Makers of chip-making tools need a water-cooled dry vacuum pump for load locks and light process chambers. It stands on the floor beside the tool, one long side to the aisle, and runs round the clock. No oil may reach the gas, exhaust may not flow back when the pump stops, and water vapour in the gas must not condense inside. Whether the measure against condensing is on must be visible from the aisle, but only a person with a tool may change it.

One person rolls the pump into place. The foreline comes from above (KF50, up to 5 kg hanging on it). Exhaust (KF25), a 50 mm extraction hose, water (size 1/4 quick couplings), nitrogen (6.35 mm tube, 1.5 to 7 bar), power (three-phase 200 to 220 V, 50 or 60 Hz, 20 A) and tool signals (15-pin D-sub) all join at one short end. An emergency stop must work without software.

We build 1,000 a year. We turn, mill, grind, weld, fold sheet and assemble cleanly; regional suppliers offer mouldings, forgings, castings, stampings, gears, windings, coatings, heat treatment and circuit boards.

| Target | Value |
|---|---|
| Peak pumping speed | at least 1,500 L/min |
| Ultimate pressure | 5 Pa or less |
| Inlet pressure held continuously | up to 100 mbar |
| Size over all projections | 650 x 280 x 330 mm |
| Mass | 70 kg at most |
| Cooling water | 2 L/min at up to 30 °C and 4 bar, returned at most 15 K warmer |
| Nitrogen used | 15 L/min at most |
| Water leak | first 0.2 L held inside, with an alarm |
| Making cost | 4,000 euros at most |

---

**What 1,500 L/min and 5 Pa ask for**

If a fifth of the swept gas slips back through the gaps, 1,500 L/min needs about 1,900 L/min swept. From 5 Pa to atmosphere is a ratio of 20,000, or about 7 in each of five stages.

| Principle | Verdict |
|---|---|
| Scroll | At 1,800 rpm it needs over 0.8 L a turn, so large plates; its rubbing tip seals shed dust |
| Screw | Needs special rotor cutting, against the cost aim |
| Multistage Roots | The rotors never touch, and plain lobes can be form-milled: chosen |

Three-lobe rotors 80 mm across turn on shafts 60 apart at 7,000 rpm. The first stage is 70 wide: 2 x (5,027 - 2,960) mm² x 70 mm x 7,000/min gives about 2,000 L/min.

**Stages that narrow**

Five equal stages would push 2,000 L/min against atmosphere at the outlet: 0.034 m³/s x 101 kPa = 3.4 kW. So the widths fall from 70 through 32, 18 and 12 to 10, and the last stage needs only 0.5 kW before losses. The price comes at pump-down, when the first stage moves 2.2 times what the second accepts. A relief valve at the first stage's outlet sends the surplus straight to the silencer.

**Gaps that must survive the heat**

The lobes run 0.1 from the bore and 0.2 from each other, bare and cold. Nickel, heat, gears and form leave 0.03 of the 0.2. Nickel and heat leave 0.04 at the bore; whether bearing play and the halves' offset fit in that isn't worked out yet. Casing, bearing plates and rotors are all ductile iron, so they grow alike. Aluminium would be lighter, but at 70 K it would spread the shafts 0.05 mm more than the gears.

The bearings are clamped at the gear end and sprung at the motor end, so the rotors grow toward the motor. The first stage's far face lies 232 mm from the clamped bearing. If the rotors run 87 K hotter than the casing, it moves 0.23. Its cold gap of 0.45, less 0.02 of nickel and 0.09 of bearing play, then leaves 0.11.

A casing stacked from rings would add at least four joints to this chain. Two halves split at the shafts add none, take one-piece rotors, and share one casting pattern, which serves the cost aim.

**Two shafts, one motor**

The drive gives 1.5 kW, or 2 N m at 7,000 rpm. A standard motor of that power is about 250 long; in place of this motor's 78 it would make the pump some 740 long, over the 650 limit. It would also need a running seal to air. Two separate motors side by side could be no more than 60 across.

Instead, one laminated core surrounds two magnet rotors, and mirrored coils turn them opposite ways from one inverter. Moulded PPS cans keep the windings out of the vacuum without the eddy currents of a metal can. Ground gears at the other end keep the lobes in step. The inverter makes speed independent of 50 or 60 Hz, drawing 8 A of the 20.

**Fitting the box**

Shafts one above the other would make the casing 54 taller and the pump 340 high, over the 330 limit, so they lie side by side. The block with its water joints is 217 wide. Electronics beside it would exceed 280, so they sit above on a water-cooled plate.

The block stands on four rubber mounts, 142 apart under the inlet end and 74 at the gear end, because the foreline pulls at the inlet. Two alone, rated 500 N each, would bear pump and foreline at 320. Steering it alone on fixed castors must be tried.

**One water line, and where it leaks**

One 8 x 1 stainless line passes four casing coolers, the cold plate, the motor frame and the gear cover. Its joints lie lower than the cold plate, and those at the utility end lower than a splash guard. The base is a tray with kerbs, and holds a leak sensor.

**Keeping gases apart**

Nitrogen purges the shaft seals. A hand valve adds more before the last stage against condensing; its handle shows through a screwed window. But the regulator's knob throttles it without a tool, and needs a lock. What vapour load stays dry must be worked out. A spring-loaded check valve closes the exhaust.

The stop button, exhaust pressure switch and two thermostats lie in one series line. Breaking it trips the breaker and cuts the gate drivers' supply without firmware.

**Materials and processes at 1,000 a year**

| Pieces | Material | Process and what it asks |
|---|---|---|
| Casing halves, bearing plates | ductile iron, nickel plated | sand cast, milled; 1° draft, 3 mm stock |
| Rotors | GJS-600, nickel plated | sand cast, turned, seats ground, lobes form-milled on the same centres |
| Timing gears | 31CrMoV9 | hobbed, nitrided, ground |
| Motor frame, gear cover | A356 | gravity die cast round their water tubes; parted at the tube |
| Motor cores | M270-35A | stamped, stacked |
| Cans | PPS-GF40 | moulded; 0.5° draft outside, 1° inside |
| Closing plates, silencer, exhaust valve body | 304 | laser cut, milled, turned or sawn; silencer parts welded |
| Cold plate, coolers | 6061-T6 | milled grooves, tube bedded in epoxy |
| Water and gas tubes | 304, 316L | most are bent, to two diameters or a little more |
| Base; frames and covers | S235; DC01 | laser cut, folded, powder coated |
| Window | polycarbonate | routed |

Bearings, seals, fittings, castors, mounts, nitrogen valves, sensors, breaker and power modules are bought.

**Order of assembly**

1. Lay the rotors in the lower casing, close the upper half, and add bearing plates, seals and bearings.
2. Time the gears, then fit magnet rotors, potted motor and gear cover.
3. Add closing plates, silencer and coolers, and lower the block onto the base.
4. Fit cold plate, electronics, end frames, hoses and harnesses.
5. Test, then fit the rear cover, the front cover with its roof, and the inlet grommet.

**Check**

| Target | Verdict |
|---|---|
| 1,500 L/min | To be tested; 2,000 swept, about 1,600 expected |
| 5 Pa | To be tested; 2 expected |
| 100 mbar held | To be tested; the gas should reach the rated 2 N m near 180 mbar |
| 650 x 280 x 330 | Met: 565 x 245 x 286, or 293 high with the feet fully out |
| 70 kg | Met: about 60 with oil |
| Water 15 K warmer | To be tested; 1.5 kW in 2 L/min gives 11 K, leaving 0.6 kW for motor and drive losses |
| Nitrogen 15 L/min | Met: two orifices, 0.41 mm² together, pass about 9 at 1 bar and 14 at the regulator's full 2 bar |
| 0.2 L held, alarm | To be tested for seepage at the screws; 434 x 217 x 3 mm less fittings is about 0.25 L, but 0.2 if it falls 1.2 to the exhaust: stand it level |
| 4,000 euros | Not costed, quotes needed; one stator and inverter, and one casing pattern, serve it |

Still open:

- The smallest hot face gap is only 0.04, at the third and fourth stages; face tolerances must fit it.
- Pump-down may need 3.3 N m of the drive's 3.5, and with friction added, an inlet held above about 150 mbar needs a lower speed; the firmware must see to both.
- With 30 °C water the last stages may reach about 104 °C. The casing thermostat breaks at 100 °C, though it sits 50 mm along the casing from the last one, so it needs a higher break point unless its seat proves cooler.
- The motor-end bearings carry PFPE grease and lie in the vacuum. Only labyrinths, lip seals and a trickle of nitrogen keep its vapour from the gas, which must be tested, as must the gear oil's seals. Lip life at 8 m/s round the clock is still to be calculated.
- No valve shuts off the water at an alarm. A burst at 2 L/min fills the tray in under 8 s, so the buyer must confirm that the tool will, or we add one.
- The inlet face stands only 12 above the cover. Its clamp needs a hexagon or M5 wing nut, as an M6 wing nut strikes the cover.
- The front cover comes off only with the foreline removed. The buyer must be asked about this and the clamp.

design.py (build123d, millimetres) builds the pieces and their assembly, and ends with product, the parts list, where each made piece names the folder of its shop programs. Its other words: bodies: what moves as one, the first standing still; joins: how the copies of a body hold; joints: a tree, each at 0 in the pose drawn; stops: copies that meet at the end of a range; couples: gears, screws, belts and cables; rolls: how it runs on the floor; springs: their two ends; cables: drawn only; order: each copy with the way it comes from, and how far; show: about six seconds of the product at work; along: threaded on before the wire is fixed; yearly: how many are made in a year; spec: the ratings, loads, sizes and flows of such a product; drives: what moves each axis; tools: tool points with their payload; harnesses: wires and cables with their ends, holds and runs, cut to length; fills: oil, gas, sand, potting or vacuum in a vessel, not drawn; tolerances: datums, sizes and fits that matter, by piece. Part 1 of 6:

FILE: design.py
"""Water-cooled dry vacuum pump: five Roots stages on a twin canned motor, in a wheeled cabinet."""

import math
from functools import cache

from build123d import *


X, Y, Z = Vector(1, 0, 0), Vector(0, 1, 0), Vector(0, 0, 1)
UP = (Align.CENTER, Align.CENTER, Align.MIN)
DOWN = (Align.CENTER, Align.CENTER, Align.MAX)
SIDES = (-1, 1)

# Fasteners and seals
PITCH = {3: 0.5, 4: 0.7, 5: 0.8, 6: 1, 8: 1.25}
CLEAR = {3: 3.4, 4: 4.5, 5: 5.5, 6: 6.6, 8: 9}
CLINCH_HOLE = 5.4
WELD_HOLE, WELD_COLLAR, WELD_AF, WELD_NUT_H = {6: 8, 8: 10.5}, {6: 0.75, 8: 0.9}, {6: 11, 8: 14}, {6: 4.25, 8: 5.6}  # DIN 929; heights as welded
PORT = 10  # M10 x 1, on the plugs and on all screwed fittings but the purge elbows
BULKHEAD = 16  # M16 x 1
CORD, GROOVE_W, GROOVE_DEPTH = 2, 2.6, 1.5  # 25% squeeze
CORD_SINK = GROOVE_DEPTH - CORD / 2
DOWEL, DOWEL_LENGTH = 6, 16

# Cabinet
LENGTH, HEIGHT = 450, 275
WIDTH = 230
FRAME_T, FRAME_R, FRAME_W, FRAME_Z = 2, 1.5, 24, 24
GUSSET_W, GUSSET_LOW, GUSSET_HIGH = 45, 39, 60
CORNER_BOLT, GUSSET_BOLT, ANCHOR_BOLT = (12, 49), (35, 32.5), (21.5, 36.5)  # from the end face, above the floor
END_X, INNER_Y, INNER_Z = LENGTH / 2, WIDTH / 2 - FRAME_T, HEIGHT - FRAME_T
COVER_T, COVER_R, COVER_Z, SEAM = 2, 1.5, 23, 0.4  # thick enough for a hand that leans on the top
COVER_X, COVER_DROP = END_X - FRAME_W - SEAM, 1  # the covers' top lies a little under the frames'
COVER_TOP = HEIGHT - COVER_DROP
COVER_HIGH, COVER_LOW = (195, 172), (160, 32)  # screws: from the middle, above the floor
COVER_TOP_SCREW = 40  # from the inlet's middle line
COVER_HOLE, DRIP_LIP = 80, 12  # the roof lifts off over the inlet's flange, and laps over the rear cover
FOLD_W, FOLD_X, FOLD_TOP = 9, 183, COVER_TOP - COVER_T - 1  # stiffens the rear cover's top edge
LIFT_X, LIFT_Y = 212, 75  # M8 for four eye bolts
FLANGE_SCREWS = ((8, LIFT_Y), (4, COVER_TOP_SCREW))  # through a frame's top into its strip
STRIP_W, STRIP_NUT, SIDE_STRIP, TOP_STRIP, TOP_STRIP_T = 32, 8, 190, 190, 8
STRIP_X = COVER_HIGH[0] + STRIP_W / 2 - STRIP_NUT
STRIP_STEP = STRIP_X - END_X + FRAME_W
GUTTER_W, GUTTER_DEPTH = 4, 3  # under each seam between roof and frame; it drains beside the electrics
WINDOW_X, WINDOW_Z, WINDOW_D, WINDOW_T, OPENING_D, WINDOW_SCREWS = -131.5, 147, 95, 3, 60, 85
WINDOW_EDGE, WINDOW_WASHER_T = 0.5, 1

# Base and running gear
BASE_T, BASE_R, BASE_Z, BASE_X = 4, 4, 17, 217
BASE_RIM_Z, BASE_RIM_X = 58, 220
BASE_PLAY = 0.4  # a side, inside the end frames: for two coats and the bends' scatter
BASE_Y, DECK_Z = INNER_Y - BASE_PLAY, BASE_Z + BASE_T
KERB_H, KERB_T, KERB_PLAY = 10, 2, 2  # kerbs across the ends and round the wheels make the base a drip tray
WELL, WELL_WALL, WELL_R = (60, 30), 1.5, 3
LEAK_AT, LEAK_SENSOR, LEAK_HOLES = (-165, -28), (22, 22, 11), 32  # near the exhaust, where the tray's edge is lowest
WHEEL_D, WHEEL_W, WHEEL_XS, WHEEL_Y = 40, 18, (-103, 166), 82
CASTOR_H, CASTOR_PLATE, CASTOR_HOLES, CASTOR_T = 50, (56, 24), 48, 2
ARCH_L, ARCH_LEG = 62, 20  # the leg from the wheel's middle
ARCH_NOTCH = (44, 11)  # lets a spanner onto the rubber mount beside it
FOOT_X, FOOT_Y, FOOT_D, FOOT_PAD, FOOT_STEM = 209, 92, 18, 5, 35
FOOT_NUT = 6.8  # the nut on the stem's end keeps the foot from coming out
FOOT_LIFT = {-1: 7, 1: 11.5}  # above the floor, at the left and the right end
FOOT_JACK = FOOT_PAD + FOOT_STEM - FOOT_NUT - DECK_Z - WELD_NUT_H[8]  # how far the feet lift the wheels
WHEELS = [(x, s * WHEEL_Y) for x in WHEEL_XS for s in SIDES]
FEET = [(e * FOOT_X, s * FOOT_Y, FOOT_LIFT[e]) for e in SIDES for s in SIDES]

# Utility end: places are (y, z)
DUCT_AT, DUCT_D, DUCT_L, NECK_D, DUCT_REACH, DUCT_WALL = (-72, 246), 50, 50, 32, 94, 1.5
DUCT_FLANGE, DUCT_FLANGE_T, DUCT_FLANGE_DROP, DUCT_FLOOR = (78, 64), 3, 7, 5
NECK_L = DUCT_REACH - DUCT_L - DUCT_FLANGE_T + DUCT_FLOOR / 2
DUCT_SCREWS = [(s * 32, v) for s in SIDES for v in (17, -25)]
GAUGE_AT, GAUGE_D, GAUGE_L = (-55, 180.5), 37, 30
DIAL_D, DIAL_AT, DIAL_SWEEP, DIAL_STEPS, LENS_D, LENS_AT, LENS_T = 31, 24.5, 270, 20, 33, 27.5, 1.5  # a tick for each 0.1 bar
REGULATOR_AT, KNOB_D, KNOB_REACH = (-55, 135), 26, 37
REGULATOR_BODY, BONNET_D, BONNET_L = 32, 28, 9
WATER_IN_AT, WATER_OUT_AT, COUPLING_D, COUPLING_L, SLEEVE_L, SLEEVE_PULL = (-60, 76), (-25, 76), 21, 69, 16, 3
STEM_L = 14  # of couplings and gauge, behind the end face
GAS_IN_AT, GAS_IN_L, GAS_IN_THREAD, GAS_IN_STEM = (-85, 63), 46, 12, 22
COUPLING_PLATE, COUPLING_PLATE_T = [(-99, 50), (-20, 50), (-10, 64), (-10, 98), (-99, 98)], 3
COUPLING_WALL = FRAME_T + COUPLING_PLATE_T
BOND_AT = (-104, 102)
BREAKER_AT, BREAKER_BODY, BREAKER_SCREWS, BREAKER_THROW = (8, 232), (57, 64, 47), (38, 52), 50
POLE_PITCH, TAB_ROWS, TAB_L = 19, 44, 8
MAINS_AT, MAINS_SCREWS, MAINS_PINS, MAINS_CUP = (76, 235), 31.75, 11, 18
SIGNAL_AT, SIGNAL_SCREWS, SIGNAL_CUP, JACK_STUD = (70, 134), 33.3, 11, 6
SIGNAL_BACK, SIGNAL_CUT_OUT = (27.5, 10.7), (28.8, 11.4)  # shell size 2 to IEC 60807-3
FILTER_AT, FILTER, FILTER_HOLES = (24, 168), (70, 50, 28), 80
SIGHT_SLOT = (20, 8)  # in line with the oil's sight glass, and too narrow for a finger
SIGNAL_PINS = [(2.77 * (middle - k), row) for middle, row, pins in ((4.5, 1.42, range(1, 9)), (12, -1.42, range(9, 16))) for k in pins]  # D-sub 15
LOW_STUD, DECK_EARTHS, LUG_T, TOOTHED_T = (72, 42), [(e * 180, 45) for e in SIDES], 0.8, 0.5  # each end is bonded to the deck
EARTH_STUDS = [(80, 175), (-90, 185), LOW_STUD]  # for the mains' earth, the cold plate and the base
SPLASH_Z, SPLASH_T, SPLASH_X, SPLASH_YS = 123, 1.5, -170, (-72, 109)  # the shelf between the water's joints and the mains
SPLASH_LIP, SPLASH_WALL, SPLASH_STEP = 12, (45, 72), (-188, -37)  # the wall's start and height; the corner round the regulator
SPLASH_TAB, SPLASH_SCREWS, SPLASH_NOTCH = (16, 18), [(y, 133.5) for y in (-12, 101)], (-206, 12, 24)  # the notch passes the flow sensor's lead

# Operator end
DISPLAY_AT, DISPLAY_WINDOW, DISPLAY_SCREWS, DISPLAY_STAND = (-15, 240), (66, 18), (76, 36), 8
KEYPAD, KEYPAD_DROP, TAIL_AT, STOP_AT, STOP_PUSH = (110, 76), 14, (29, 196), (75, 240), 4
DISPLAY_SOCKET, STOP_BACK, STOP_LUG, STOP_LUGS = 9, 24, 4, (7, 6)
VENT_SLOT, VENT_PITCH, VENT_COUNT, VENT_Z = (40, 5), 12, 13, 75

# Roots block: x as in the product, y and z from the line midway between the shafts
PUMP_Y, PUMP_Z, RPM = 10, 132, 7000
LOBES, ROLL_R, GAP = 3, 5, 0.1  # cycloid lobes; running gap to the casing, at tips and faces
MESH_GAP = 0.2  # lobe to lobe, bare and cold: nickel takes 0.02, heat 0.06, the gears' play and pitch 0.06, form and run-out 0.03
SPACING = 4 * LOBES * ROLL_R
BORE_D = SPACING + 4 * ROLL_R - MESH_GAP + 2 * GAP
STAGE_WIDTHS, PARTITIONS, END_WALL = (70, 32, 18, 12, 10), (16, 14, 14, 14), 10  # the first stage sweeps 2,000 L/min, the last 286
# At each stage's face toward the motor, bare and cold. Nickel takes 0.02, the bearing's play up to 0.09,
# and rotors 87 K over the casing 0.001 for each millimetre from the gear end's bearing.
GROWTH_GAPS = (0.45, 0.35, 0.25, 0.22, 0.2)
CASING_X1 = 110
CASING_L = sum(STAGE_WIDTHS) + sum(PARTITIONS) + END_WALL
CASING_X0 = CASING_X1 - CASING_L
CASING_X = CASING_X1 - CASING_L / 2
STAGES = [(CASING_X1 - sum(STAGE_WIDTHS[:k + 1]) - sum(PARTITIONS[:k]), w) for k, w in enumerate(STAGE_WIDTHS)]  # start, width
BARREL_R, CASING_H, LAND_W, SPLIT_W, FLANGE_T, CUSP_Z = 53, 56, 96, 188, 18, 28
CAST_DRAFT, CAST_R, CAST_STOCK = 1, 3, 3  # of the sand castings
PASSAGE_W, PASSAGE_WALL, POCKET_Z, POCKET_R = 24, 3.5, 40, 3.2
INLET_X, INLET_PORT, OUTLET_PORT = 70, (56, 40), (8, PASSAGE_W)
OUTLET_X = STAGES[-1][0] + STAGE_WIDTHS[-1] / 2
SPLIT_Y, SPLIT_T, SPLIT_PITCH, SPLIT_THREAD, SEAL_R = 85, 26, 38, 17, 45
SPOT_D, SPOT_DEPTH = 11, 1.5  # under M6 heads
SPLIT_SCREWS = [(CASING_X + SPLIT_PITCH * k, s * SPLIT_Y) for k in range(-2, 3) for s in SIDES]
RIB_T, RIB_W, RIB_XS = 9, 176, [CASING_X + SPLIT_PITCH * (k + 0.5) for k in range(-2, 2)]
SPLIT_DOWELS, DOWEL_POSITION = [(RIB_XS[0], SPLIT_Y), (RIB_XS[-1], -SPLIT_Y)], 0.03
PRY_D, PRY_DEPTH, PRY_NOTCHES = 14, 2, [(RIB_XS[1], SPLIT_W / 2), (RIB_XS[2], -SPLIT_W / 2)]
END_SCREWS, END_THREAD, END_SINK = [(s * 52, t * 47) for s in SIDES for t in SIDES], 12, 8
END_DOWELS = [(s * 77, -22) for s in SIDES]
JACK_SCREWS = [(u, -v) for u, v in END_DOWELS]  # M6, to push a bearing plate off with its bearings
LID, LID_R, LID_T, LID_SEAL, LID_SCREW_Y, LID_THREAD = (CASING_L - 1, LAND_W + 2), 5, 8, (201, 54, 8), 35, 10
LID_XS = [OUTLET_X + 60 * k for k in range(4)]
LID_SCREWS = [(x, s * LID_SCREW_Y) for x in LID_XS for s in SIDES]
DILUTION_X, DILUTION_Y, DILUTION_Z, DILUTION_BORE, BOSS_SPOT, PORT_THREAD, PROBE_THREAD, PROBE_L = -73, 67, 47, 5, 20, 9, 10, 16
THERMOSTAT_X = DILUTION_X + SPLIT_PITCH
# Gas ways, each from x to x. The gas leaves a stage at the bottom, climbs through the partition and enters the next at the top.
PORTS = [(x + 1, min(x + width - 1, INLET_X + INLET_PORT[0] / 2)) for x, width in STAGES]
CLIMBS = [(x - wall + PASSAGE_WALL, x - PASSAGE_WALL) for (x, _), wall in zip(STAGES, PARTITIONS)]
UPPER_POCKETS = [(port[0], climb[1]) for port, climb in zip(PORTS[1:], CLIMBS)]
LOWER_POCKETS = [(climb[0], port[1]) for port, climb in zip(PORTS, CLIMBS)]

# Bearing plates: depths are from the casing's end
PLATE_W, PLATE_T, PLATE_R, PAD = 168, 28, 12, 2
PLATE_SIDE, PLATE_TOP, SIDE_PAD, TOP_PAD = PLATE_W / 2 + PAD, CASING_H + PAD, (-9, 39), 80
POST_THREAD, EYE_THREAD, MOUNT_THREAD, PURGE_THREAD, PURGE_BORE, SMALL_THREAD, GEAR_THREAD, MOTOR_THREAD = 11, 13, 12, 7, 3, 9, 14, 17
GEAR_FACE, MOTOR_FACE = CASING_X0 - PLATE_T, CASING_X1 + PLATE_T
PLATE_XS = (CASING_X0 - PLATE_T / 2, CASING_X1 + PLATE_T / 2)
MOUNT_D, MOUNT_H, MOUNT_HEX, LEG_W, FOOT_RELIEF = 25, 25, 8, 26, (6, 13)  # relief: deep and high, beside the wheel arch
# Half span and depth of each pair of mounts. The pair near the inlet stands wide, against the foreline's pull.
GEAR_MOUNT, MOTOR_MOUNT = (37, PLATE_T / 2), ((PLATE_W - LEG_W) / 2, (PLATE_T - FOOT_RELIEF[0]) / 2)
LEG_DROP = PUMP_Z - DECK_Z - MOUNT_H
THROAT_D, PLATE_THROAT, SHAFT_SEAL, SHAFT_END, SLIP = 28, 22.5, 22, 15, 0.02
SHAFT_NECK = THROAT_D - 3 * GAP
LABYRINTH_W, LABYRINTHS = 1.5, [(CASING_X0 + 2.5, SHAFT_NECK), (CASING_X0 + 6, SHAFT_NECK), (CASING_X1 + 1.5, SHAFT_SEAL)]
CENTRE_D, CENTRE_CONE, CENTRE_DEPTH = 2.5, 5.3, 6  # DIN 332 A
BEARING_BORE, BEARING_D, BEARING_W = 17, 40, 12  # 6203 with clearance C4, for a tight seat on a hot shaft: in the gears' oil at one end, in PFPE grease at the other
BEARING_DEPTH = PLATE_T - BEARING_W
PURGE_DEPTH, LIP_DEPTH, LIP_D, LIP_W, LEAD_IN = 6, 8, 32, 5, 0.5
SEAL_SLEEVE_L, SEAL_SLEEVE_LEAD = 10, (0.8, 1.2)  # lead-in for the lip: off the diameter, and long
SHIM_T, BEARING_FLOAT, WAVE_SPRING_H, WAVE_SPRING_T, WAVES = 0.8, 0.5, 2.5, 0.4, 4
NIP = 0.3  # the clamped bearings stand proud, so that the retainers press on them with any shim from 0.7 up
CLAMPED_FACE = GEAR_FACE - NIP
GEAR_SEAT, MOTOR_SEAT = BEARING_DEPTH + NIP - SHIM_T, BEARING_DEPTH - WAVE_SPRING_H
JOURNAL = BEARING_BORE + 0.01  # m5
RETAINER_W, RETAINER_T, RETAINER_SCREWS = 48, 3, 36

# Gear end: lengths are from the bearing plate's outer face, and on the shafts from the bearing's
MODULE, TEETH, GEAR_W, BACKLASH = 1.5, 40, 12, 0.04  # off each gear's teeth; gears 40 K over the plate take 0.02 of the pair's 0.08
SLINGER_L, SLINGER_D, SLINGER_T, EDGE = 10, 68, 2, 0.3
SPANNER_HOLE, SPANNER_PITCH = 5, 40  # for the pin spanner that sets the timing
CLAMP_D, CLAMP_L, CLAMP_SEAT, LOCKNUT_T, TAB_T, TAB_SINK = 19, 6.3, 6.7, 5, 1, 1.7
GEAR_NUT = SLINGER_L + CLAMP_SEAT + CLAMP_L
HOUSING_R, DIE_DRAFT = 54, 1.5
GATE_W, GATE_T, GATE_FLAT = 50, 12, HOUSING_R + 1  # the gate's stub is milled flat
GEAR_GATE_T = 16  # the gear cover's gate feeds the whole flange, and must freeze after it
GEAR_COVER_L, GEAR_FLANGE_T, GEAR_ROOM_R, GEAR_WALL, GEAR_SEAL_R = 38, 18, 36, 6, 40
GEAR_BOLT_R, GEAR_BOLT_ANGLE = 48.5, math.radians(40)
GEAR_SCREWS = [(s * (SPACING / 2 + GEAR_BOLT_R * math.cos(GEAR_BOLT_ANGLE)), t * GEAR_BOLT_R * math.sin(GEAR_BOLT_ANGLE)) for s in SIDES for t in SIDES]
SUMP_TUBE_DROP, SIGHT_AT, FILLER_SEAT, FILLER_SPOT = 46, (-30, -22), SPACING / 2 + HOUSING_R - 1.5, 15
DRAIN_AT = (0, PORT / 2 - GEAR_ROOM_R - 1)  # its gutter lies 1 under the sump's floor

# Twin canned motor: lengths are from the bearing plate's outer face
MOTOR_L, MOTOR_WALL, JACKET_AT, LUG_W = 78, 6, 36, 18
GLAND, GLAND_AT, GLAND_SEAT, GLAND_SPOT, GLAND_THREAD = 12, 65.5, 51.5, 18, 11  # M12 x 1.5
MOTOR_SCREWS = [(s * 70, t * 46) for s in SIDES for t in SIDES]
MOTOR_DOWELS = [(s * 75, 0) for s in SIDES]
# Thermistor and thermostat, from the gland: each tip is potted between the end turns of two phases.
MOTOR_PROBES, PROBE_STEMS, PROBE_REACH = [(-SPACING / 2, 6.5), (SPACING / 2, 6)], (3, 4), 27
STACK_AT, STACK_L, STATOR_R, STATOR_BORE, SHOULDER_R = 12, 44, 37, 36.5, 34
POLES, TOOTH_W, SHOE_W, SHOE_R, YOKE_R, SLOT_CORNER, SLOT_BACK, COIL_T = 6, 9, 14, 20, 27.5, 0.6, 9, 5.5
LINER_T, END_INSULATOR_T, END_INSULATOR_R = 0.25, 1, SHOULDER_R - 0.5
LINER_L = STACK_L + 2 * END_INSULATOR_T
TURNS, COIL_WIRE, COIL_TAILS, COIL_VOLTS, MOTOR_AMPS = 54, 0.75, (23.3, 26.3), 25, 5.6  # tails: radii of a coil's two ends
COIL_END = STACK_AT + STACK_L + END_INSULATOR_T + COIL_T
STATOR_BOARD_AT, STATOR_BOARD_R, RESIN_HOLE, RESIN_HOLE_AT = COIL_END + 0.5, 32, 6, (0, 14)
CABLE_PAD_Y, CABLE_PAD_PITCH, CABLE_PAD_HOLE = 23, 5.4, 1.75
CORE_D, MAGNET_T, MAGNET_ARC, MAGNETS = 24, 3.5, 80, 4  # north and south in turn; unlike poles of the two rotors face each other
MAGNET_L, BAND_D, BAND_WALL = STACK_L - 1, 32, 0.4
POLE_RIB = (1.5, 2)  # high and wide: the ribs set the magnets to the keyway within 0.05
KEY, KEY_L, KEY_SINK = 4, 28, 2.5
STACK_X = MOTOR_FACE + STACK_AT
NUT_SEATS = (CLAMPED_FACE - GEAR_NUT, STACK_X + STACK_L)
SHAFT_TIPS = [x + e * (TAB_T + LOCKNUT_T + 1) for x, e in zip(NUT_SEATS, SIDES)]
CAN_L, CAN_D, CAN_BORE, CAN_FLOOR, CAN_FLANGE_D, CAN_FLANGE_T, CAN_SEAL = 66, STATOR_BORE - GAP, 34.6, 1.8, 56, 2, 45
CAN_DRAFTS = (0.5, 1)  # outside and inside
SPRUE_POCKET_D, SPRUE_POCKET_DEPTH = 8, 1  # in the potting, for what is left of each can's sprue

# Inlet, silencer, check valve and relief valve
INLET_TOP, INLET_D, INLET_FLANGE_L, INLET_SOCKET, PIPE_WALL = 286, 50, 18, 4, 1.5
INLET_FOOT = PUMP_Z + CASING_H + LID_T - INLET_SOCKET
INLET_L = INLET_TOP - INLET_FLANGE_L + INLET_SOCKET - INLET_FOOT
INLET_BORE, SCREEN_AT, SCREEN_T, SCREEN_LEDGE, SCREEN_HOLE, SCREEN_WEB = INLET_D - 2 * PIPE_WALL, 8, 0.8, 44, 4, 0.8
CIRCLIP_GROOVE, CIRCLIP_SLOT, CIRCLIP_T = 49.5, 1.85, 1.75  # DIN 472 for a bore of 47
EXHAUST_Z, SILENCER_D, SILENCER_X0, SILENCER_L = 44, 40, -176, 260
RETURN_D, RETURN_L, BAFFLE_X, BAFFLE_T, BAFFLE_HOLE, BAFFLE_HOLES = 22, 180, -15, 2, 4.5, 14
END_BOSS_D, END_BOSS_L, PRESSURE_SWITCH_L = 20, 8, 36
PRESSURE_SWITCH_X = SILENCER_X0 + SILENCER_L + END_BOSS_L
SADDLE, SADDLE_H, SADDLE_SEAL = (26, LAND_W, 3), 9, (17, 33, 7)
SADDLE_Z = PUMP_Z - CASING_H - LID_T
SEAT_COLLAR, SEAT_L, SEAT_NOSE, SEAT_RING, SEAT_SPIGOT, NOSE_SEAL = 6, 26, 33, 17, 4, 4
SEAT_BORE, SEAT_CONE, POPPET_DISC = RETURN_D - 2, 1.6, 25
SEAT_THREAD, SEAT_PITCH, SEAT_RELIEF, SEAT_GRIP = 36, 1.5, 3, 9  # M36 x 1.5
VALVE_L, WEB_AT, WEB_T, POPPET_T, POPPET_LIFT, POPPET_GUIDE = 74, 38, 10, 3, 8.5, 7  # 1,500 L/min lose 0.15 bar from silencer to flange
WEB_HOLE, WEB_CIRCLE, WEB_HOLES, WEB_DEPTH = 9, 23, 6, 16  # the holes run on past the web, and open into the outlet's side
VALVE_SHOULDER, VALVE_AF, VALVE_FLAT, VALVE_NECK, VALVE_BORE = 58, 36, 14, 28, 24  # the flats lie outside the end wall
WAIST_D, WAIST = 36, (31, 41)  # over the base's kerb
SEAT_X, VALVE_X = SILENCER_X0 - SEAT_L, SILENCER_X0 - SEAT_COLLAR
RING_STRETCH, RING_SLOT, HEAD_T, HEAD_PLAY = 0.5, 2.15, 1.2, 0.4
SPRING_D, SPRING_WIRE, SPRING_FREE = 10.5, 0.6, 18
POPPET_SPRING_L = WEB_AT - (SEAT_L - SEAT_COLLAR) - POPPET_T
# Near atmosphere the first stage moves twice the gas that the second takes. The relief valve lets the rest into the silencer.
RELIEF_X, RELIEF_BORE, RELIEF_RING, RELIEF_DISC, RELIEF_T, RELIEF_LIFT = LID_XS[2], 13, 10, 22, 4, 5
CAGE_D, CAGE_BORE, CAGE_RIM, CAGE_RIM_T, CAGE_GRIP, CAGE_VENT, CAGE_CIRCLE = 28, 25.5, 32, 1.5, 0.05, 6, 17.5
CAGE_ROOM, CAGE_HOLE = RELIEF_T + POPPET_SPRING_L, CAGE_D + 2 * LEAD_IN
HANGER, HANGER_H, HANGER_SEAL = (44, LAND_W, 3), 12, 35

# Cold plate and electrics: places are (x, y)
POST_Y, POST_H, COLD_T, COLD_X, COLD_Y, COLD_R, COLD_HOLE = 33, 16, 12, (-152, 186), (-72, 104), 5, 78
COLD_WING = (-58, -106)  # corner of the part that carries the choke, and roofs the water's joints at the motor
POST_SINK, UNIT_THREAD, SPACER_THREAD, SPACER_STUD = 6.5, 8.5, 8, 6
COLD_Z = PUMP_Z + PLATE_TOP + POST_H
COLD_TOP = COLD_Z + COLD_T
POSTS = [(x, PUMP_Y + s * POST_Y) for x in PLATE_XS for s in SIDES]
MOUNTS = [(CASING_X + e * (CASING_L / 2 + depth), PUMP_Y + s * y) for e, (y, depth) in zip(SIDES, (GEAR_MOUNT, MOTOR_MOUNT)) for s in SIDES]
BOARD_T, BOARD_R, BOARD_HOLE, POWER_SPACER_H, SPACER_H, EAR_T = 1.6, 3, 3.2, 8, 12, 3
POWER_AT, POWER_BOARD, POWER_HOLES = (-60, 15), (172, 154), [(80 * k, s * 71) for k in (-1, 0, 1) for s in SIDES]
CONTROL_AT, CONTROL_BOARD, CONTROL_HOLES = (149, 44), (72, 116), [(t * 31, s * 53) for t in SIDES for s in SIDES]
POWER_SPACERS, CONTROL_SPACERS = [[(c[0] + u, c[1] + v) for u, v in holes] for c, holes in ((POWER_AT, POWER_HOLES), (CONTROL_AT, CONTROL_HOLES))]
CHOKE_AT, CHOKE, CHOKE_HOLES = (75, -70), (70, 60, 44), 82
SUPPLY_AT, SUPPLY, SUPPLY_HOLES, SUPPLY_SOCKETS = (INLET_X, 78), (62, 50, 28), 72, [(-23, -8), (23, -8)]
SUPPLY_TOP, PLATE_EARTH = COLD_TOP + SUPPLY[2], (-146, -66.5)
UNIT_SCREWS = [(c[0] + s * pitch / 2, c[1]) for c, pitch in ((CHOKE_AT, CHOKE_HOLES), (SUPPLY_AT, SUPPLY_HOLES)) for s in SIDES]

# Power semiconductors lie on the cold plate with their leads bent up through the board
# A package is its body (length, width, height, height of the leads), its screws, and its leads as (x, y, diameter) from pin 1 on.
# Places are from the body's middle, seen from above.
GUFP = ((25, 35, 5.5, 4.5), [(5, 0)], [(-16.5, 7.5 * k, 1.2) for k in range(-2, 3)])
TO247 = ((16, 21, 5, 2.5), [(0, 4.4)], [(5.45 * k, -15.5, 1.3) for k in range(-1, 2)])
SDIP25 = ((44.4, 22, 5.4, 2.5), [(s * 19.7, 0.85) for s in SIDES],
          [(20.85 - x, 12.6, 0.7) for x in (0, 2.35, 5.95, 8.3, 10.65, 14.25, 16.6, 20.2, 22.55, 24.9, 28.5, 30.85, 34.45, 36.8, 39.15, 41.5)]
          + [(x, -12.6, 1.2) for x in (-20.6, -15.9, -11.2, -6.5, 0, 6.5, 11.2, 15.9, 20.6)])
LEAD_TOP, PIN_PLAY, TAB_HOLE, DRIVER_HOLE, INSULATOR, SPRING_WASHER_T = 11.7, 0.3, 3.5, 7, (20, 25, 1), 0.4
RECTIFIER_AT, SWITCH_AT, DIODE_AT, INVERTER_AT = (-95.5, 2), (-69, 13.5), (-48, 13.5), (-10, 1)
DEVICES = [(RECTIFIER_AT, GUFP, 0), (SWITCH_AT, TO247, INSULATOR[2]), (DIODE_AT, TO247, INSULATOR[2]), (INVERTER_AT, SDIP25, 0)]  # with what lies under each
DEVICE_SCREWS = [(x + u, y + v, COLD_TOP + under + body[2]) for (x, y), (body, screws, _), under in DEVICES for u, v in screws]

# Holds for the cable ties: screwed saddles on the cold plate; stuck mounts as (place, normal, the bundle's way)
BRIDGE_H, TIE_BASE_T, SADDLE_SCREW = 4.5, 1.5, -8
SIGNAL_Y, MOTOR_CABLE_Y, PANEL_X = 98, -27, END_X - FRAME_T
TIE_SADDLES = [(x, SIGNAL_Y) for x in (-130, -50, 5)] + [(x, MOTOR_CABLE_Y) for x in (108, 155)]
SADDLE_SCREWS = [(x + SADDLE_SCREW, y) for x, y in TIE_SADDLES]
COLD_M3_HOLES = POWER_SPACERS + CONTROL_SPACERS + SADDLE_SCREWS + [screw[:2] for screw in DEVICE_SCREWS]
TIE_MOUNTS = [((-PANEL_X, 38, 133), X, Y), ((-PANEL_X, 100, 165), X, Z), ((INLET_X, 95, SUPPLY_TOP), Z, X),
              ((70, -35, DECK_Z), Z, X), ((180, -35, DECK_Z), Z, X), ((PANEL_X, -90, 110), -X, Z), ((PANEL_X, -90, 205), -X, Z), ((-55, -50, DECK_Z), Z, X)]

# Fittings to DIN 2353, series LL, by tube size. Steel tubes are straight for 24 at each end
WATER_D, GAS_D, TUBE_WALL = 8, 6, 1
NUT_AF, GRIP, ELBOW_RISE = {8: 14, 6: 12}, 12, {8: 10, 6: 9}
HOSE_BEND = 10  # radius, in diameters
TUBE_STOP = 10  # from a fitting's corner, or a straight one's port face, to the tube's end
METER_INLET_Y, METER_L, METER_SCREWS, METER_SCREW_RISE = 89, 40, 26, 12
METER_Y = (METER_INLET_Y + WATER_OUT_AT[0]) / 2
MANIFOLD_X, MANIFOLD_Y, MANIFOLD, JET_XS, MANIFOLD_SCREWS = 30, -93, (68, 32, 28), (18, 36, 54), [(9, 17), (59, 17)]
GALLERY_D, GALLERY_L, GALLERY_Z, JET_SINK, MANIFOLD_R, MANIFOLD_SINK, GAS_METER_L = 8, JET_XS[-1] + 3, 10, 9.5, 2, 2, 46
BRACKET_T, BRACKET_SCREWS = 5, [(11.5, 18), (25.5, 18)]  # from the hand valve's middle
PLUG_VALVE_BODY, PLUG_VALVE_L, PLUG_VALVE_SCREWS, PLUG_VALVE_FOOT = 20, 56, 30, 4
HANDLE_L, HANDLE_W, HANDLE_TIP, HANDLE_T, HANDLE_RISE = 52, 16, 10, 6, PLUG_VALVE_BODY + 3  # it turns 2 above the guard
GUARD, GUARD_T, GUARD_RIM, GUARD_SCREWS, GUARD_STUD = (90, 72), 1, 9, 74, 5
PLATE_FRONT = PUMP_Y - PLATE_SIDE
PLUG_VALVE_Y = PLATE_FRONT - BRACKET_T - PLUG_VALVE_BODY / 2
GAS_CHECK_L = PUMP_Y - DILUTION_Y - ELBOW_RISE[GAS_D] - PLUG_VALVE_Y

# Coolers on both casing halves' lands, on each side of the closing plates: y is from the block's middle line
COOLER_L, COOLER_T, COOLER_YS, COOLER_GROOVE_L, COOLER_TUBE_Y, COOLER_R, COOLER_BED = CASING_L - 4, 12, (50, 68, 83), 154, 76, 10, 0.05
COOLER_SCREW_Y = sum(COOLER_YS[:2]) / 2
COOLER_SCREWS, TOP_COOLER_SCREWS = [(48 * (k + 0.5), COOLER_SCREW_Y) for k in range(-2, 2)], [(x - CASING_X, COOLER_SCREW_Y) for x in LID_XS]
COOLER_HOLES, TOP_COOLER_HOLES = [[(CASING_X + x, s * y) for s in SIDES for x, y in screws] for screws in (COOLER_SCREWS, TOP_COOLER_SCREWS)]
COOLER_Z, COOLER_TUBE_Z = PUMP_Z - CASING_H - COOLER_T, PUMP_Z - CASING_H - WATER_D / 2
TOP_COOLER_Z, TOP_TUBE_Z = PUMP_Z + CASING_H, PUMP_Z + CASING_H + COOLER_T - WATER_D / 2

# Water lines, from fitting to fitting. Their joints lie below the splash guard or the cold plate
LANE, WATER_Y, UNION_Y, JACKET_PORT, RETURN_Z = 48, -96, 92, 28, 62
PANEL_WATER_X, FRONT_Y, REAR_Y = -END_X + STEM_L + ELBOW_RISE[WATER_D], PUMP_Y - UNION_Y, PUMP_Y + UNION_Y
JACKET_X, SUMP_X, SUMP_Z, SERPENT_Z = MOTOR_FACE + JACKET_AT, GEAR_FACE - GEAR_FLANGE_T / 2, PUMP_Z - SUMP_TUBE_DROP, COLD_Z + WATER_D / 2
SERPENT_TURNS, COOLER_RUN, SUMP_BEND_X, SUMP_BEND_Z, RETURN_X = (-136, 10, 164), (-79, 91), -97, 80, 99
RISER_X, RISER_Z, TOP_RUN, SERPENT_JOINT = 150, 68, (114, -132), (100, -100, PUMP_Z + JACKET_PORT)
CLIP_AT, CLIP_W, CLIP_T = (11, 22), 12, 1.6  # holds the riser to the motor end plate's rear pad: its height and depth there
RETURN_RUN = (PUMP_Y + COOLER_TUBE_Y, COOLER_TUBE_Z - 4 * WATER_D)  # a half circle under the rear cooler
TOP_LINE = [(RISER_X, REAR_Y, RISER_Z)] + [(x, y, TOP_TUBE_Z) for x, y in (
    (RISER_X, REAR_Y), *[(x, PUMP_Y + COOLER_TUBE_Y) for x in TOP_RUN], *[(x, PUMP_Y - COOLER_TUBE_Y) for x in (TOP_RUN[1], RISER_X)])
] + [(RISER_X, *SERPENT_JOINT[1:]), SERPENT_JOINT]
SERPENT = [SERPENT_JOINT] + [(x, y, SERPENT_Z) for x, y in (
    SERPENT_JOINT[:2], (SERPENT_JOINT[0], PUMP_Y - LANE), (SERPENT_TURNS[0], PUMP_Y - LANE), (SERPENT_TURNS[0], PUMP_Y), (SERPENT_TURNS[1], PUMP_Y),
    (SERPENT_TURNS[1], PUMP_Y + LANE), (SERPENT_TURNS[2], PUMP_Y + LANE), (JACKET_X, WATER_Y))] + [(JACKET_X, WATER_Y, PUMP_Z + JACKET_PORT)]
JACKET_HALF = [(WATER_Y - PUMP_Y, JACKET_PORT), (-66, JACKET_PORT), (-43, 45), (48, 45), (75, 18)]
JACKET = [(JACKET_X, PUMP_Y + u, PUMP_Z + s * v) for s in (1, -1) for u, v in JACKET_HALF[::s]]
SUMP_TUBE = [(SUMP_X, y, SUMP_Z) for y in (FRONT_Y, REAR_Y)]
FRONT_RUN, REAR_RUN = [[(x, PUMP_Y + s * COOLER_TUBE_Y, COOLER_TUBE_Z) for x in COOLER_RUN[::s]] for s in SIDES]
WATER_LINK = [JACKET[-1], (115, WATER_Y, 80), *FRONT_RUN, (SUMP_BEND_X, FRONT_Y, SUMP_BEND_Z), SUMP_TUBE[0]]
COOLER_LINE = [SUMP_TUBE[1], (SUMP_BEND_X, REAR_Y, SUMP_BEND_Z), REAR_RUN[0], (RETURN_X, *REAR_RUN[1][1:]), (RETURN_X, *RETURN_RUN), (38, *RETURN_RUN)]
WATER_FEED = [(STEM_L - END_X, *WATER_IN_AT), (-163, *WATER_IN_AT), (-110, -52, 43), (20, -42, 42), (RISER_X, -28, RISER_Z), TOP_LINE[0]]  # slack in its turn under the motor
METER_LINE = [(PANEL_WATER_X, y, WATER_OUT_AT[1]) for y in (METER_INLET_Y, WATER_OUT_AT[0])]
WATER_RETURN = [COOLER_LINE[-1], (-8, *RETURN_RUN), (-55, REAR_Y, RETURN_Z), (-150, METER_INLET_Y, RETURN_Z), METER_LINE[0]]
WATER_LINES = [WATER_FEED, TOP_LINE, SERPENT, JACKET, WATER_LINK, SUMP_TUBE, COOLER_LINE, WATER_RETURN, METER_LINE]
WATER_CORNERS = [(a, b) for a, b in zip(WATER_LINES, WATER_LINES[1:]) if b is not WATER_RETURN]

# Nitrogen lines, from fitting to fitting
REGULATOR_X, REGULATOR_PORT = -END_X + FRAME_T + REGULATOR_BODY / 2, REGULATOR_BODY / 2 + ELBOW_RISE[GAS_D]
LOOP_X, DROP_XS, GAS_Y, GAUGE_TOP, DILUTION_TOP, PURGE_SLANT = -172, (-160, -62), PLATE_FRONT - ELBOW_RISE[GAS_D], 228, 225, math.radians(55)
FEED_Z, DILUTION_HOSE_Z, DILUTION_ARCH, PURGE_LOOP = 66, 104, 165, (-38, -105)
JETS = [(MANIFOLD_X + x, MANIFOLD_Y, DECK_Z + MANIFOLD[2]) for x in JET_XS]
LOOP_FOOT, PURGE_OUT_Z = [JETS[0][2] + rise + ELBOW_RISE[GAS_D] for rise in (0, GAS_CHECK_L)]
LOOP_TOP = LOOP_FOOT + 2 * HOSE_BEND * GAS_D  # the motor's purge hose lies in a half circle
PURGE_XS = (CASING_X0 - PURGE_DEPTH, CASING_X1 + PURGE_DEPTH)
REGULATOR_IN, REGULATOR_OUT, REGULATOR_TAP = [(REGULATOR_AT[0] + u * REGULATOR_PORT, REGULATOR_AT[1] + v * REGULATOR_PORT) for u, v in ((0, -1), (-1, 0), (1, 0))]
GAS_SUPPLY = [(-END_X + GAS_IN_STEM - GRIP - TUBE_STOP, *GAS_IN_AT), (LOOP_X, *GAS_IN_AT), (LOOP_X, GAS_IN_AT[0], REGULATOR_IN[1]), (REGULATOR_X, *REGULATOR_IN)]
GAUGE_X = -END_X + STEM_L + ELBOW_RISE[GAS_D]
GAUGE_LINE = [(REGULATOR_X, *REGULATOR_TAP), (REGULATOR_X, REGULATOR_TAP[0], GAUGE_TOP), (GAUGE_X, GAUGE_AT[0], GAUGE_TOP), (GAUGE_X, *GAUGE_AT)]
GAUGE_BEND = math.dist(*GAUGE_LINE[1:3]) / 2  # one half circle
GAS_FEED = [(REGULATOR_X, *REGULATOR_OUT), (DROP_XS[0], *REGULATOR_OUT), (DROP_XS[0], GAS_Y, FEED_Z), (DROP_XS[1], MANIFOLD_Y, FEED_Z),
            *[(x, MANIFOLD_Y, DECK_Z + GALLERY_Z) for x in (DROP_XS[1], MANIFOLD_X - GAS_METER_L)]]
DILUTION_HOSE = [JETS[2], (*JETS[2][:2], DILUTION_ARCH), (-60, -96, DILUTION_HOSE_Z), (WINDOW_X, PLUG_VALVE_Y, DILUTION_HOSE_Z)]
GEAR_PURGE = [(PURGE_XS[0], GAS_Y, PUMP_Z), (PURGE_XS[0] + (PUMP_Z - PURGE_OUT_Z) / math.tan(PURGE_SLANT), GAS_Y, PURGE_OUT_Z), (*JETS[1][:2], PURGE_OUT_Z)]
MOTOR_PURGE = [(PURGE_XS[1], GAS_Y, PUMP_Z), (PURGE_XS[1] - (LOOP_TOP - PUMP_Z) / math.tan(PURGE_SLANT), GAS_Y, LOOP_TOP),
               (*PURGE_LOOP, LOOP_TOP), (*PURGE_LOOP, LOOP_FOOT), (*JETS[0][:2], LOOP_FOOT)]
DILUTION_LINE = [(DILUTION_X, PLUG_VALVE_Y, PUMP_Z + DILUTION_Z), (DILUTION_X, PLUG_VALVE_Y, DILUTION_TOP), (WINDOW_X, PLUG_VALVE_Y, DILUTION_TOP),
                 (WINDOW_X, PLUG_VALVE_Y, WINDOW_Z + PLUG_VALVE_L / 2 - GRIP - TUBE_STOP)]


# ---------------------------------------------------------------- sketches and features

def outline(points, plane=Plane.XY):
    """A polygon; a third number rounds that corner."""
    with BuildSketch(plane) as sketch:
        with BuildLine():
            Polyline([p[:2] for p in points], close=True)
        make_face()
        for p in points:
            if len(p) == 3:
                fillet(sketch.vertices().sort_by_distance((p[0], p[1], 0))[0], p[2])
    return sketch.sketch


def pad(points, plane, amount, mode=Mode.ADD, both=False):
    extrude(outline(points, plane), amount, dir=plane.z_dir, both=both, mode=mode)


def turned(points, mode=Mode.ADD):
    """Revolves (diameter, z) corners about z."""
    revolve(outline([(p[0] / 2, *p[1:]) for p in points], Plane.XZ), Axis.Z, mode=mode)


def oval(radius, z=0):
    """The outline that lies at one distance round both shafts."""
    with BuildSketch(Plane.XY.offset(z)) as sketch:
        SlotCenterToCenter(SPACING, 2 * radius)
    return sketch.sketch


def hexagon(af, start, end, plane=Plane.XY):
    with BuildSketch(plane.offset(start)) as sketch:
        RegularPolygon(af / 2, 6, major_radius=False)
    extrude(sketch.sketch, end - start)


def rod(d, start, end, plane=Plane.XY, mode=Mode.ADD):
    with Locations(plane.offset(start)):
        Cylinder(d / 2, end - start, align=UP, mode=mode)


def drill(d, depth, plane, places=((0, 0),)):
    """Holes that go into the face on that plane."""
    with Locations(plane), Locations(*places):
        Cylinder(d / 2, depth, align=DOWN, mode=Mode.SUBTRACT)


def tap(d, depth, plane, places=((0, 0),)):
    """Blind threads, with the core hole two pitches deeper."""
    pitch = PITCH.get(d, 1)
    drill(d, depth, plane, places)
    drill(round(d - pitch, 1), depth + 2 * pitch, plane, places)


def pocket(x0, x1, width, top, depth):
    with BuildSketch(Plane.XY.offset(top)) as sketch, Locations(((x0 + x1) / 2, 0)):
        RectangleRounded(x1 - x0, width, POCKET_R)
    extrude(sketch.sketch, -depth, mode=Mode.SUBTRACT)


def oval_groove(radius, z, way):
    with BuildSketch(Plane.XY.offset(z)) as sketch:
        SlotCenterToCenter(SPACING, 2 * radius + GROOVE_W)
        SlotCenterToCenter(SPACING, 2 * radius - GROOVE_W, mode=Mode.SUBTRACT)
    extrude(sketch.sketch, way * GROOVE_DEPTH, mode=Mode.SUBTRACT)


def ring_groove(d, plane, places=((0, 0),)):
    """d: of the groove's middle line."""
    with BuildSketch(plane) as sketch, Locations(*places):
        Circle((d + GROOVE_W) / 2)
        Circle((d - GROOVE_W) / 2, mode=Mode.SUBTRACT)
    extrude(sketch.sketch, -GROOVE_DEPTH, mode=Mode.SUBTRACT)


def square_groove(size, x, z):
    length, width, corner = size
    with BuildSketch(Plane.XY.offset(z)) as sketch, Locations((x, 0)):
        RectangleRounded(length + GROOVE_W, width + GROOVE_W, corner + GROOVE_W / 2)
        RectangleRounded(length - GROOVE_W, width - GROOVE_W, corner - GROOVE_W / 2, mode=Mode.SUBTRACT)
    extrude(sketch.sketch, -GROOVE_DEPTH, mode=Mode.SUBTRACT)


def grid(across, high, centre=(0, 0)):
    """Four places round a centre; two if high is 0."""
    return [(centre[0] + s * across / 2, centre[1] + t * high / 2) for s in SIDES for t in (SIDES if high else (0,))]


def ring(outside, inside, length):
    with BuildPart() as part:
        Cylinder(outside / 2, length, align=UP)
        Hole(inside / 2)
    return part.part


def bush(outside, inside, length):
    with BuildPart() as part:
        add(ring(outside, inside, length))
        chamfer(part.edges().filter_by(GeomType.CIRCLE), EDGE)
    return part.part


def flat(size, thickness, corner, holes=(), d=0):
    with BuildPart() as part:
        with BuildSketch():
            RectangleRounded(*size, corner)
        extrude(amount=thickness)
        if holes:
            drill(d, thickness, Plane.XY.offset(thickness), holes)
    return part.part


def heading(line):
    """The way in which a line leaves its first fitting."""
    return (Vector(line[1]) - Vector(line[0])).normalized()


def centre_line(line, radius, origin):
    """A line's path from tube stop to tube stop, with its corners bent."""
    points = [Vector(p) - Vector(origin) for p in line]
    points[0] += heading(line) * TUBE_STOP
    points[-1] += heading(line[::-1]) * TUBE_STOP
    with BuildLine() as path:
        last = points[0]
        for before, corner, after in zip(points, points[1:], points[2:]):
            come, go = (corner - before).normalized(), (after - corner).normalized()
            lead = radius * math.tan(math.radians(come.get_angle(go)) / 2)
            if (corner - last).length > lead + 0.01:
                Line(last, corner - come * lead)
            last = corner + go * lead
            TangentArc(corner - come * lead, last, tangent=come)
        Line(last, points[-1])
    return path.wire(), Plane(points[0], z_dir=heading(line))


def tube(line, d, radius, wall=TUBE_WALL):
    """A bent tube with its origin at the line's first point."""
    path, start = centre_line(line, radius, line[0])
    with BuildPart() as part:
        with BuildSketch(start):
            Circle(d / 2)
            if wall < d / 2:
                Circle(d / 2 - wall, mode=Mode.SUBTRACT)
        sweep(path=path)
    return part.part


def kf_flange(outside, recess, neck, bore, face):
    """Corners of an ISO 2861 clamp flange that looks up, from the neck round to the bore, with its edges broken."""
    rim, floor, slope = face - 3, face - 2.5, math.tan(math.radians(15))
    return [(neck, rim - (outside - neck) / 2 * slope), (outside - 2 * EDGE, rim - EDGE * slope), (outside, rim + EDGE), (outside, face - EDGE),
            (outside - 2 * EDGE, face), (recess + 2 * EDGE, face), (recess, face - EDGE), (recess, floor), (bore + 2 * EDGE, floor), (bore, floor - EDGE)]


SHAFTS = grid(SPACING, 0)
RECEPTACLE_HOLES, JACK_HOLES = grid(MAINS_SCREWS, MAINS_SCREWS, MAINS_AT), grid(SIGNAL_SCREWS, 0, SIGNAL_AT)
FILTER_SCREWS, LEAK_SCREWS = grid(FILTER_HOLES, 0, FILTER_AT), grid(LEAK_HOLES, 0, LEAK_AT)

# ---------------------------------------------------------------- cabinet

def make_base():
    bend = BASE_R + BASE_T
    inside = BASE_Y - BASE_T
    with BuildPart() as part:
        pad([(-BASE_Y, BASE_RIM_Z), (-BASE_Y, BASE_Z, bend), (BASE_Y, BASE_Z, bend), (BASE_Y, BASE_RIM_Z), (inside, BASE_RIM_Z),
             (inside, DECK_Z, BASE_R), (-inside, DECK_Z, BASE_R), (-inside, BASE_RIM_Z)], Plane.YZ, BASE_X, both=True)
        with Locations(*[(0, s * (BASE_Y - BASE_T / 2), BASE_RIM_Z) for s in SIDES]):
            Box(2 * BASE_RIM_X, BASE_T, BASE_RIM_Z - GUSSET_LOW, align=DOWN)
        with BuildSketch(Plane.XY.offset(BASE_Z)), Locations(*WHEELS):
            RectangleRounded(WELL[0] + 0.2, WELL[1] + 0.2, WELL_R)
        extrude(amount=BASE_T, mode=Mode.SUBTRACT)
        deck, side = Plane.XY.offset(DECK_Z), Plane.XZ.offset(INNER_Y)
        drill(CLEAR[6], BASE_T, deck, MOUNTS)
        drill(WELD_HOLE[8], BASE_T, deck, [foot[:2] for foot in FEET])
        drill(4, BASE_T, deck, DECK_EARTHS + LEAK_SCREWS + [(MANIFOLD_X + u, MANIFOLD_Y + v) for u, v in MANIFOLD_SCREWS])
        drill(4, WIDTH, side, [(s * COVER_LOW[0], COVER_LOW[1]) for s in SIDES])
        drill(WELD_HOLE[6], WIDTH, side, [(e * (END_X - u), z) for e, (u, z) in ((-1, CORNER_BOLT), (-1, GUSSET_BOLT), (1, CORNER_BOLT), (1, ANCHOR_BOLT))])
    return part.part


def make_wheel_kerb():  # seal-welded into the deck from below
    with BuildPart() as part:
        with BuildSketch():
            RectangleRounded(*WELL, WELL_R)
            offset(amount=-WELL_WALL, mode=Mode.SUBTRACT)
        extrude(amount=KERB_H)
    return part.part


def make_end_kerb():  # seal-welded across the base's end
    with BuildPart() as part:
        pad([(-BASE_Y, KERB_H), (-BASE_Y, 0, BASE_R + BASE_T), (BASE_Y, 0, BASE_R + BASE_T), (BASE_Y, KERB_H)], Plane.XY, KERB_T)
    return part.part


def make_exhaust_kerb():
    with BuildPart() as part:
        add(make_end_kerb())
        drill(WAIST_D + 2 * KERB_PLAY, KERB_T, Plane.XY.offset(KERB_T), [(-PUMP_Y, EXHAUST_Z - BASE_Z)])
    return part.part


def make_wheel_arch():  # welded to the deck and the rim
    rim, high = BASE_Y - BASE_T - WHEEL_Y, CASTOR_H - DECK_Z
    with BuildPart() as part:
        pad([(-ARCH_LEG, 0), (-ARCH_LEG, high + BASE_T, BASE_R + BASE_T), (rim, high + BASE_T), (rim, high), (BASE_T - ARCH_LEG, high, BASE_R),
             (BASE_T - ARCH_LEG, 0)], Plane.YZ, ARCH_L / 2, both=True)
        with BuildSketch(Plane.XZ):
            RectangleRounded(ARCH_NOTCH[0], 2 * ARCH_NOTCH[1], BASE_R)
        extrude(amount=ARCH_LEG, mode=Mode.SUBTRACT)
        drill(4, BASE_T, Plane.XY.offset(high + BASE_T), grid(CASTOR_HOLES, 0))
    return part.part


def end_frame(bolts, middle):
    """A folded pan whose outer face is at x = 0, with its flanges toward +x. middle: the y of the block's middle line."""
    bend, half = FRAME_R + FRAME_T, WIDTH / 2
    with BuildPart() as part:
        pad([(FRAME_W, -half), (0, -half, bend), (0, half, bend), (FRAME_W, half), (FRAME_W, INNER_Y), (FRAME_T, INNER_Y, FRAME_R),
             (FRAME_T, -INNER_Y, FRAME_R), (FRAME_W, -INNER_Y)], Plane.XY.offset(FRAME_Z), HEIGHT - bend - FRAME_Z)
        pad([(0, FRAME_Z), (0, HEIGHT, bend), (FRAME_W, HEIGHT), (FRAME_W, INNER_Z), (FRAME_T, INNER_Z, FRAME_R), (FRAME_T, FRAME_Z)],
            Plane.XZ, half - bend - 0.5, both=True)
        for start in (INNER_Y, -half):
            pad([(bend, FRAME_Z), (GUSSET_W, FRAME_Z), (GUSSET_W, GUSSET_LOW), (FRAME_W, GUSSET_HIGH), (FRAME_W, HEIGHT, 1), (bend, HEIGHT)],
                Plane.XZ.offset(start), FRAME_T)
        drill(CLEAR[6], WIDTH, Plane.XZ.offset(half), bolts)
        for d, y in FLANGE_SCREWS:
            drill(CLEAR[d], FRAME_T, Plane.XY.offset(HEIGHT), [(END_X - LIFT_X, middle + s * y) for s in SIDES])
    return part.part


def make_utility_frame():
    with BuildPart() as part:
        add(end_frame([CORNER_BOLT, GUSSET_BOLT], PUMP_Y))
        with BuildSketch(Plane.YZ):
            for d, places in (
                    (NECK_D - 2 * DUCT_WALL, [DUCT_AT]),
                    (CLINCH_HOLE, [BOND_AT] + [(DUCT_AT[0] + u, DUCT_AT[1] + v) for u, v in DUCT_SCREWS]),
                    (BULKHEAD + 0.5, [GAUGE_AT, WATER_IN_AT, WATER_OUT_AT]),
                    (BONNET_D + 0.5, [REGULATOR_AT]),
                    (GAS_IN_THREAD + 0.5, [GAS_IN_AT]),
                    (33, [MAINS_AT]),
                    (4, EARTH_STUDS + FILTER_SCREWS),
                    (CLEAR[4], SPLASH_SCREWS),
                    (CLEAR[3], RECEPTACLE_HOLES),
                    (CLEAR[3], grid(*BREAKER_SCREWS, BREAKER_AT) + grid(METER_SCREWS, 0, (METER_Y, WATER_OUT_AT[1] + METER_SCREW_RISE)))):
                with Locations(*places):
                    Circle(d / 2)
            with Locations(BREAKER_AT):
                RectangleRounded(54, 32, 1)
            with Locations(SIGNAL_AT):  # D-sub 15
                RectangleRounded(*SIGNAL_CUT_OUT, 2)
                SlotCenterToCenter(SIGNAL_SCREWS, 3.2)
            with Locations((PUMP_Y - SIGHT_AT[0], PUMP_Z + SIGHT_AT[1])):
                SlotOverall(*SIGHT_SLOT, rotation=90)
            with Locations((PUMP_Y, FRAME_Z)):  # arch over the exhaust
                SlotCenterToCenter(2 * (EXHAUST_Z - FRAME_Z), SILENCER_D + 6, rotation=90)
        extrude(amount=FRAME_T, mode=Mode.SUBTRACT)
    return part.part


def make_operator_frame():
    with BuildPart() as part:
        add(end_frame([CORNER_BOLT, ANCHOR_BOLT], -PUMP_Y), rotation=(0, 0, 180))
        with BuildSketch(Plane.YZ):
            with Locations(DISPLAY_AT):
                RectangleRounded(*DISPLAY_WINDOW, 1)
                with Locations(*grid(*DISPLAY_SCREWS)):
                    Circle(4.2 / 2)
            with Locations(TAIL_AT):  # for the keypad's tail
                SlotOverall(14, 4)
            with Locations(STOP_AT):
                Circle((BULKHEAD + 0.5) / 2)
            with Locations(LOW_STUD):
                Circle(2)
            with Locations((0, VENT_Z)), GridLocations(VENT_PITCH, 0, VENT_COUNT, 1):
                SlotOverall(*VENT_SLOT, rotation=90)
        extrude(amount=-FRAME_T, mode=Mode.SUBTRACT)
    return part.part


def make_side_strip():  # spot-welded behind a frame's flange, as the cover's ledge
    return flat((STRIP_W, SIDE_STRIP), FRAME_T, 2, [(STRIP_W / 2 - STRIP_NUT, 0)], CLINCH_HOLE)


def top_strip_blank():
    with BuildPart() as part:
        add(flat((STRIP_W, TOP_STRIP), TOP_STRIP_T, 2, [(STRIP_W / 2 - STRIP_NUT, s * COVER_TOP_SCREW) for s in SIDES], 4))
        for d, y in FLANGE_SCREWS:
            drill(d, TOP_STRIP_T, Plane.XY.offset(TOP_STRIP_T), [(STRIP_X - LIFT_X, s * y) for s in SIDES])
    return part.part


def make_top_strip():  # the roof's ledge, tapped for its screws and for the eye bolts
    with BuildPart() as part:
        add(top_strip_blank())
        with Locations((STRIP_STEP, 0)):
            Box(STRIP_W, TOP_STRIP, COVER_DROP, align=(Align.MIN, Align.CENTER, Align.MIN), mode=Mode.SUBTRACT)
            Box(GUTTER_W, TOP_STRIP, GUTTER_DEPTH, align=UP, mode=Mode.SUBTRACT)
    return part.part
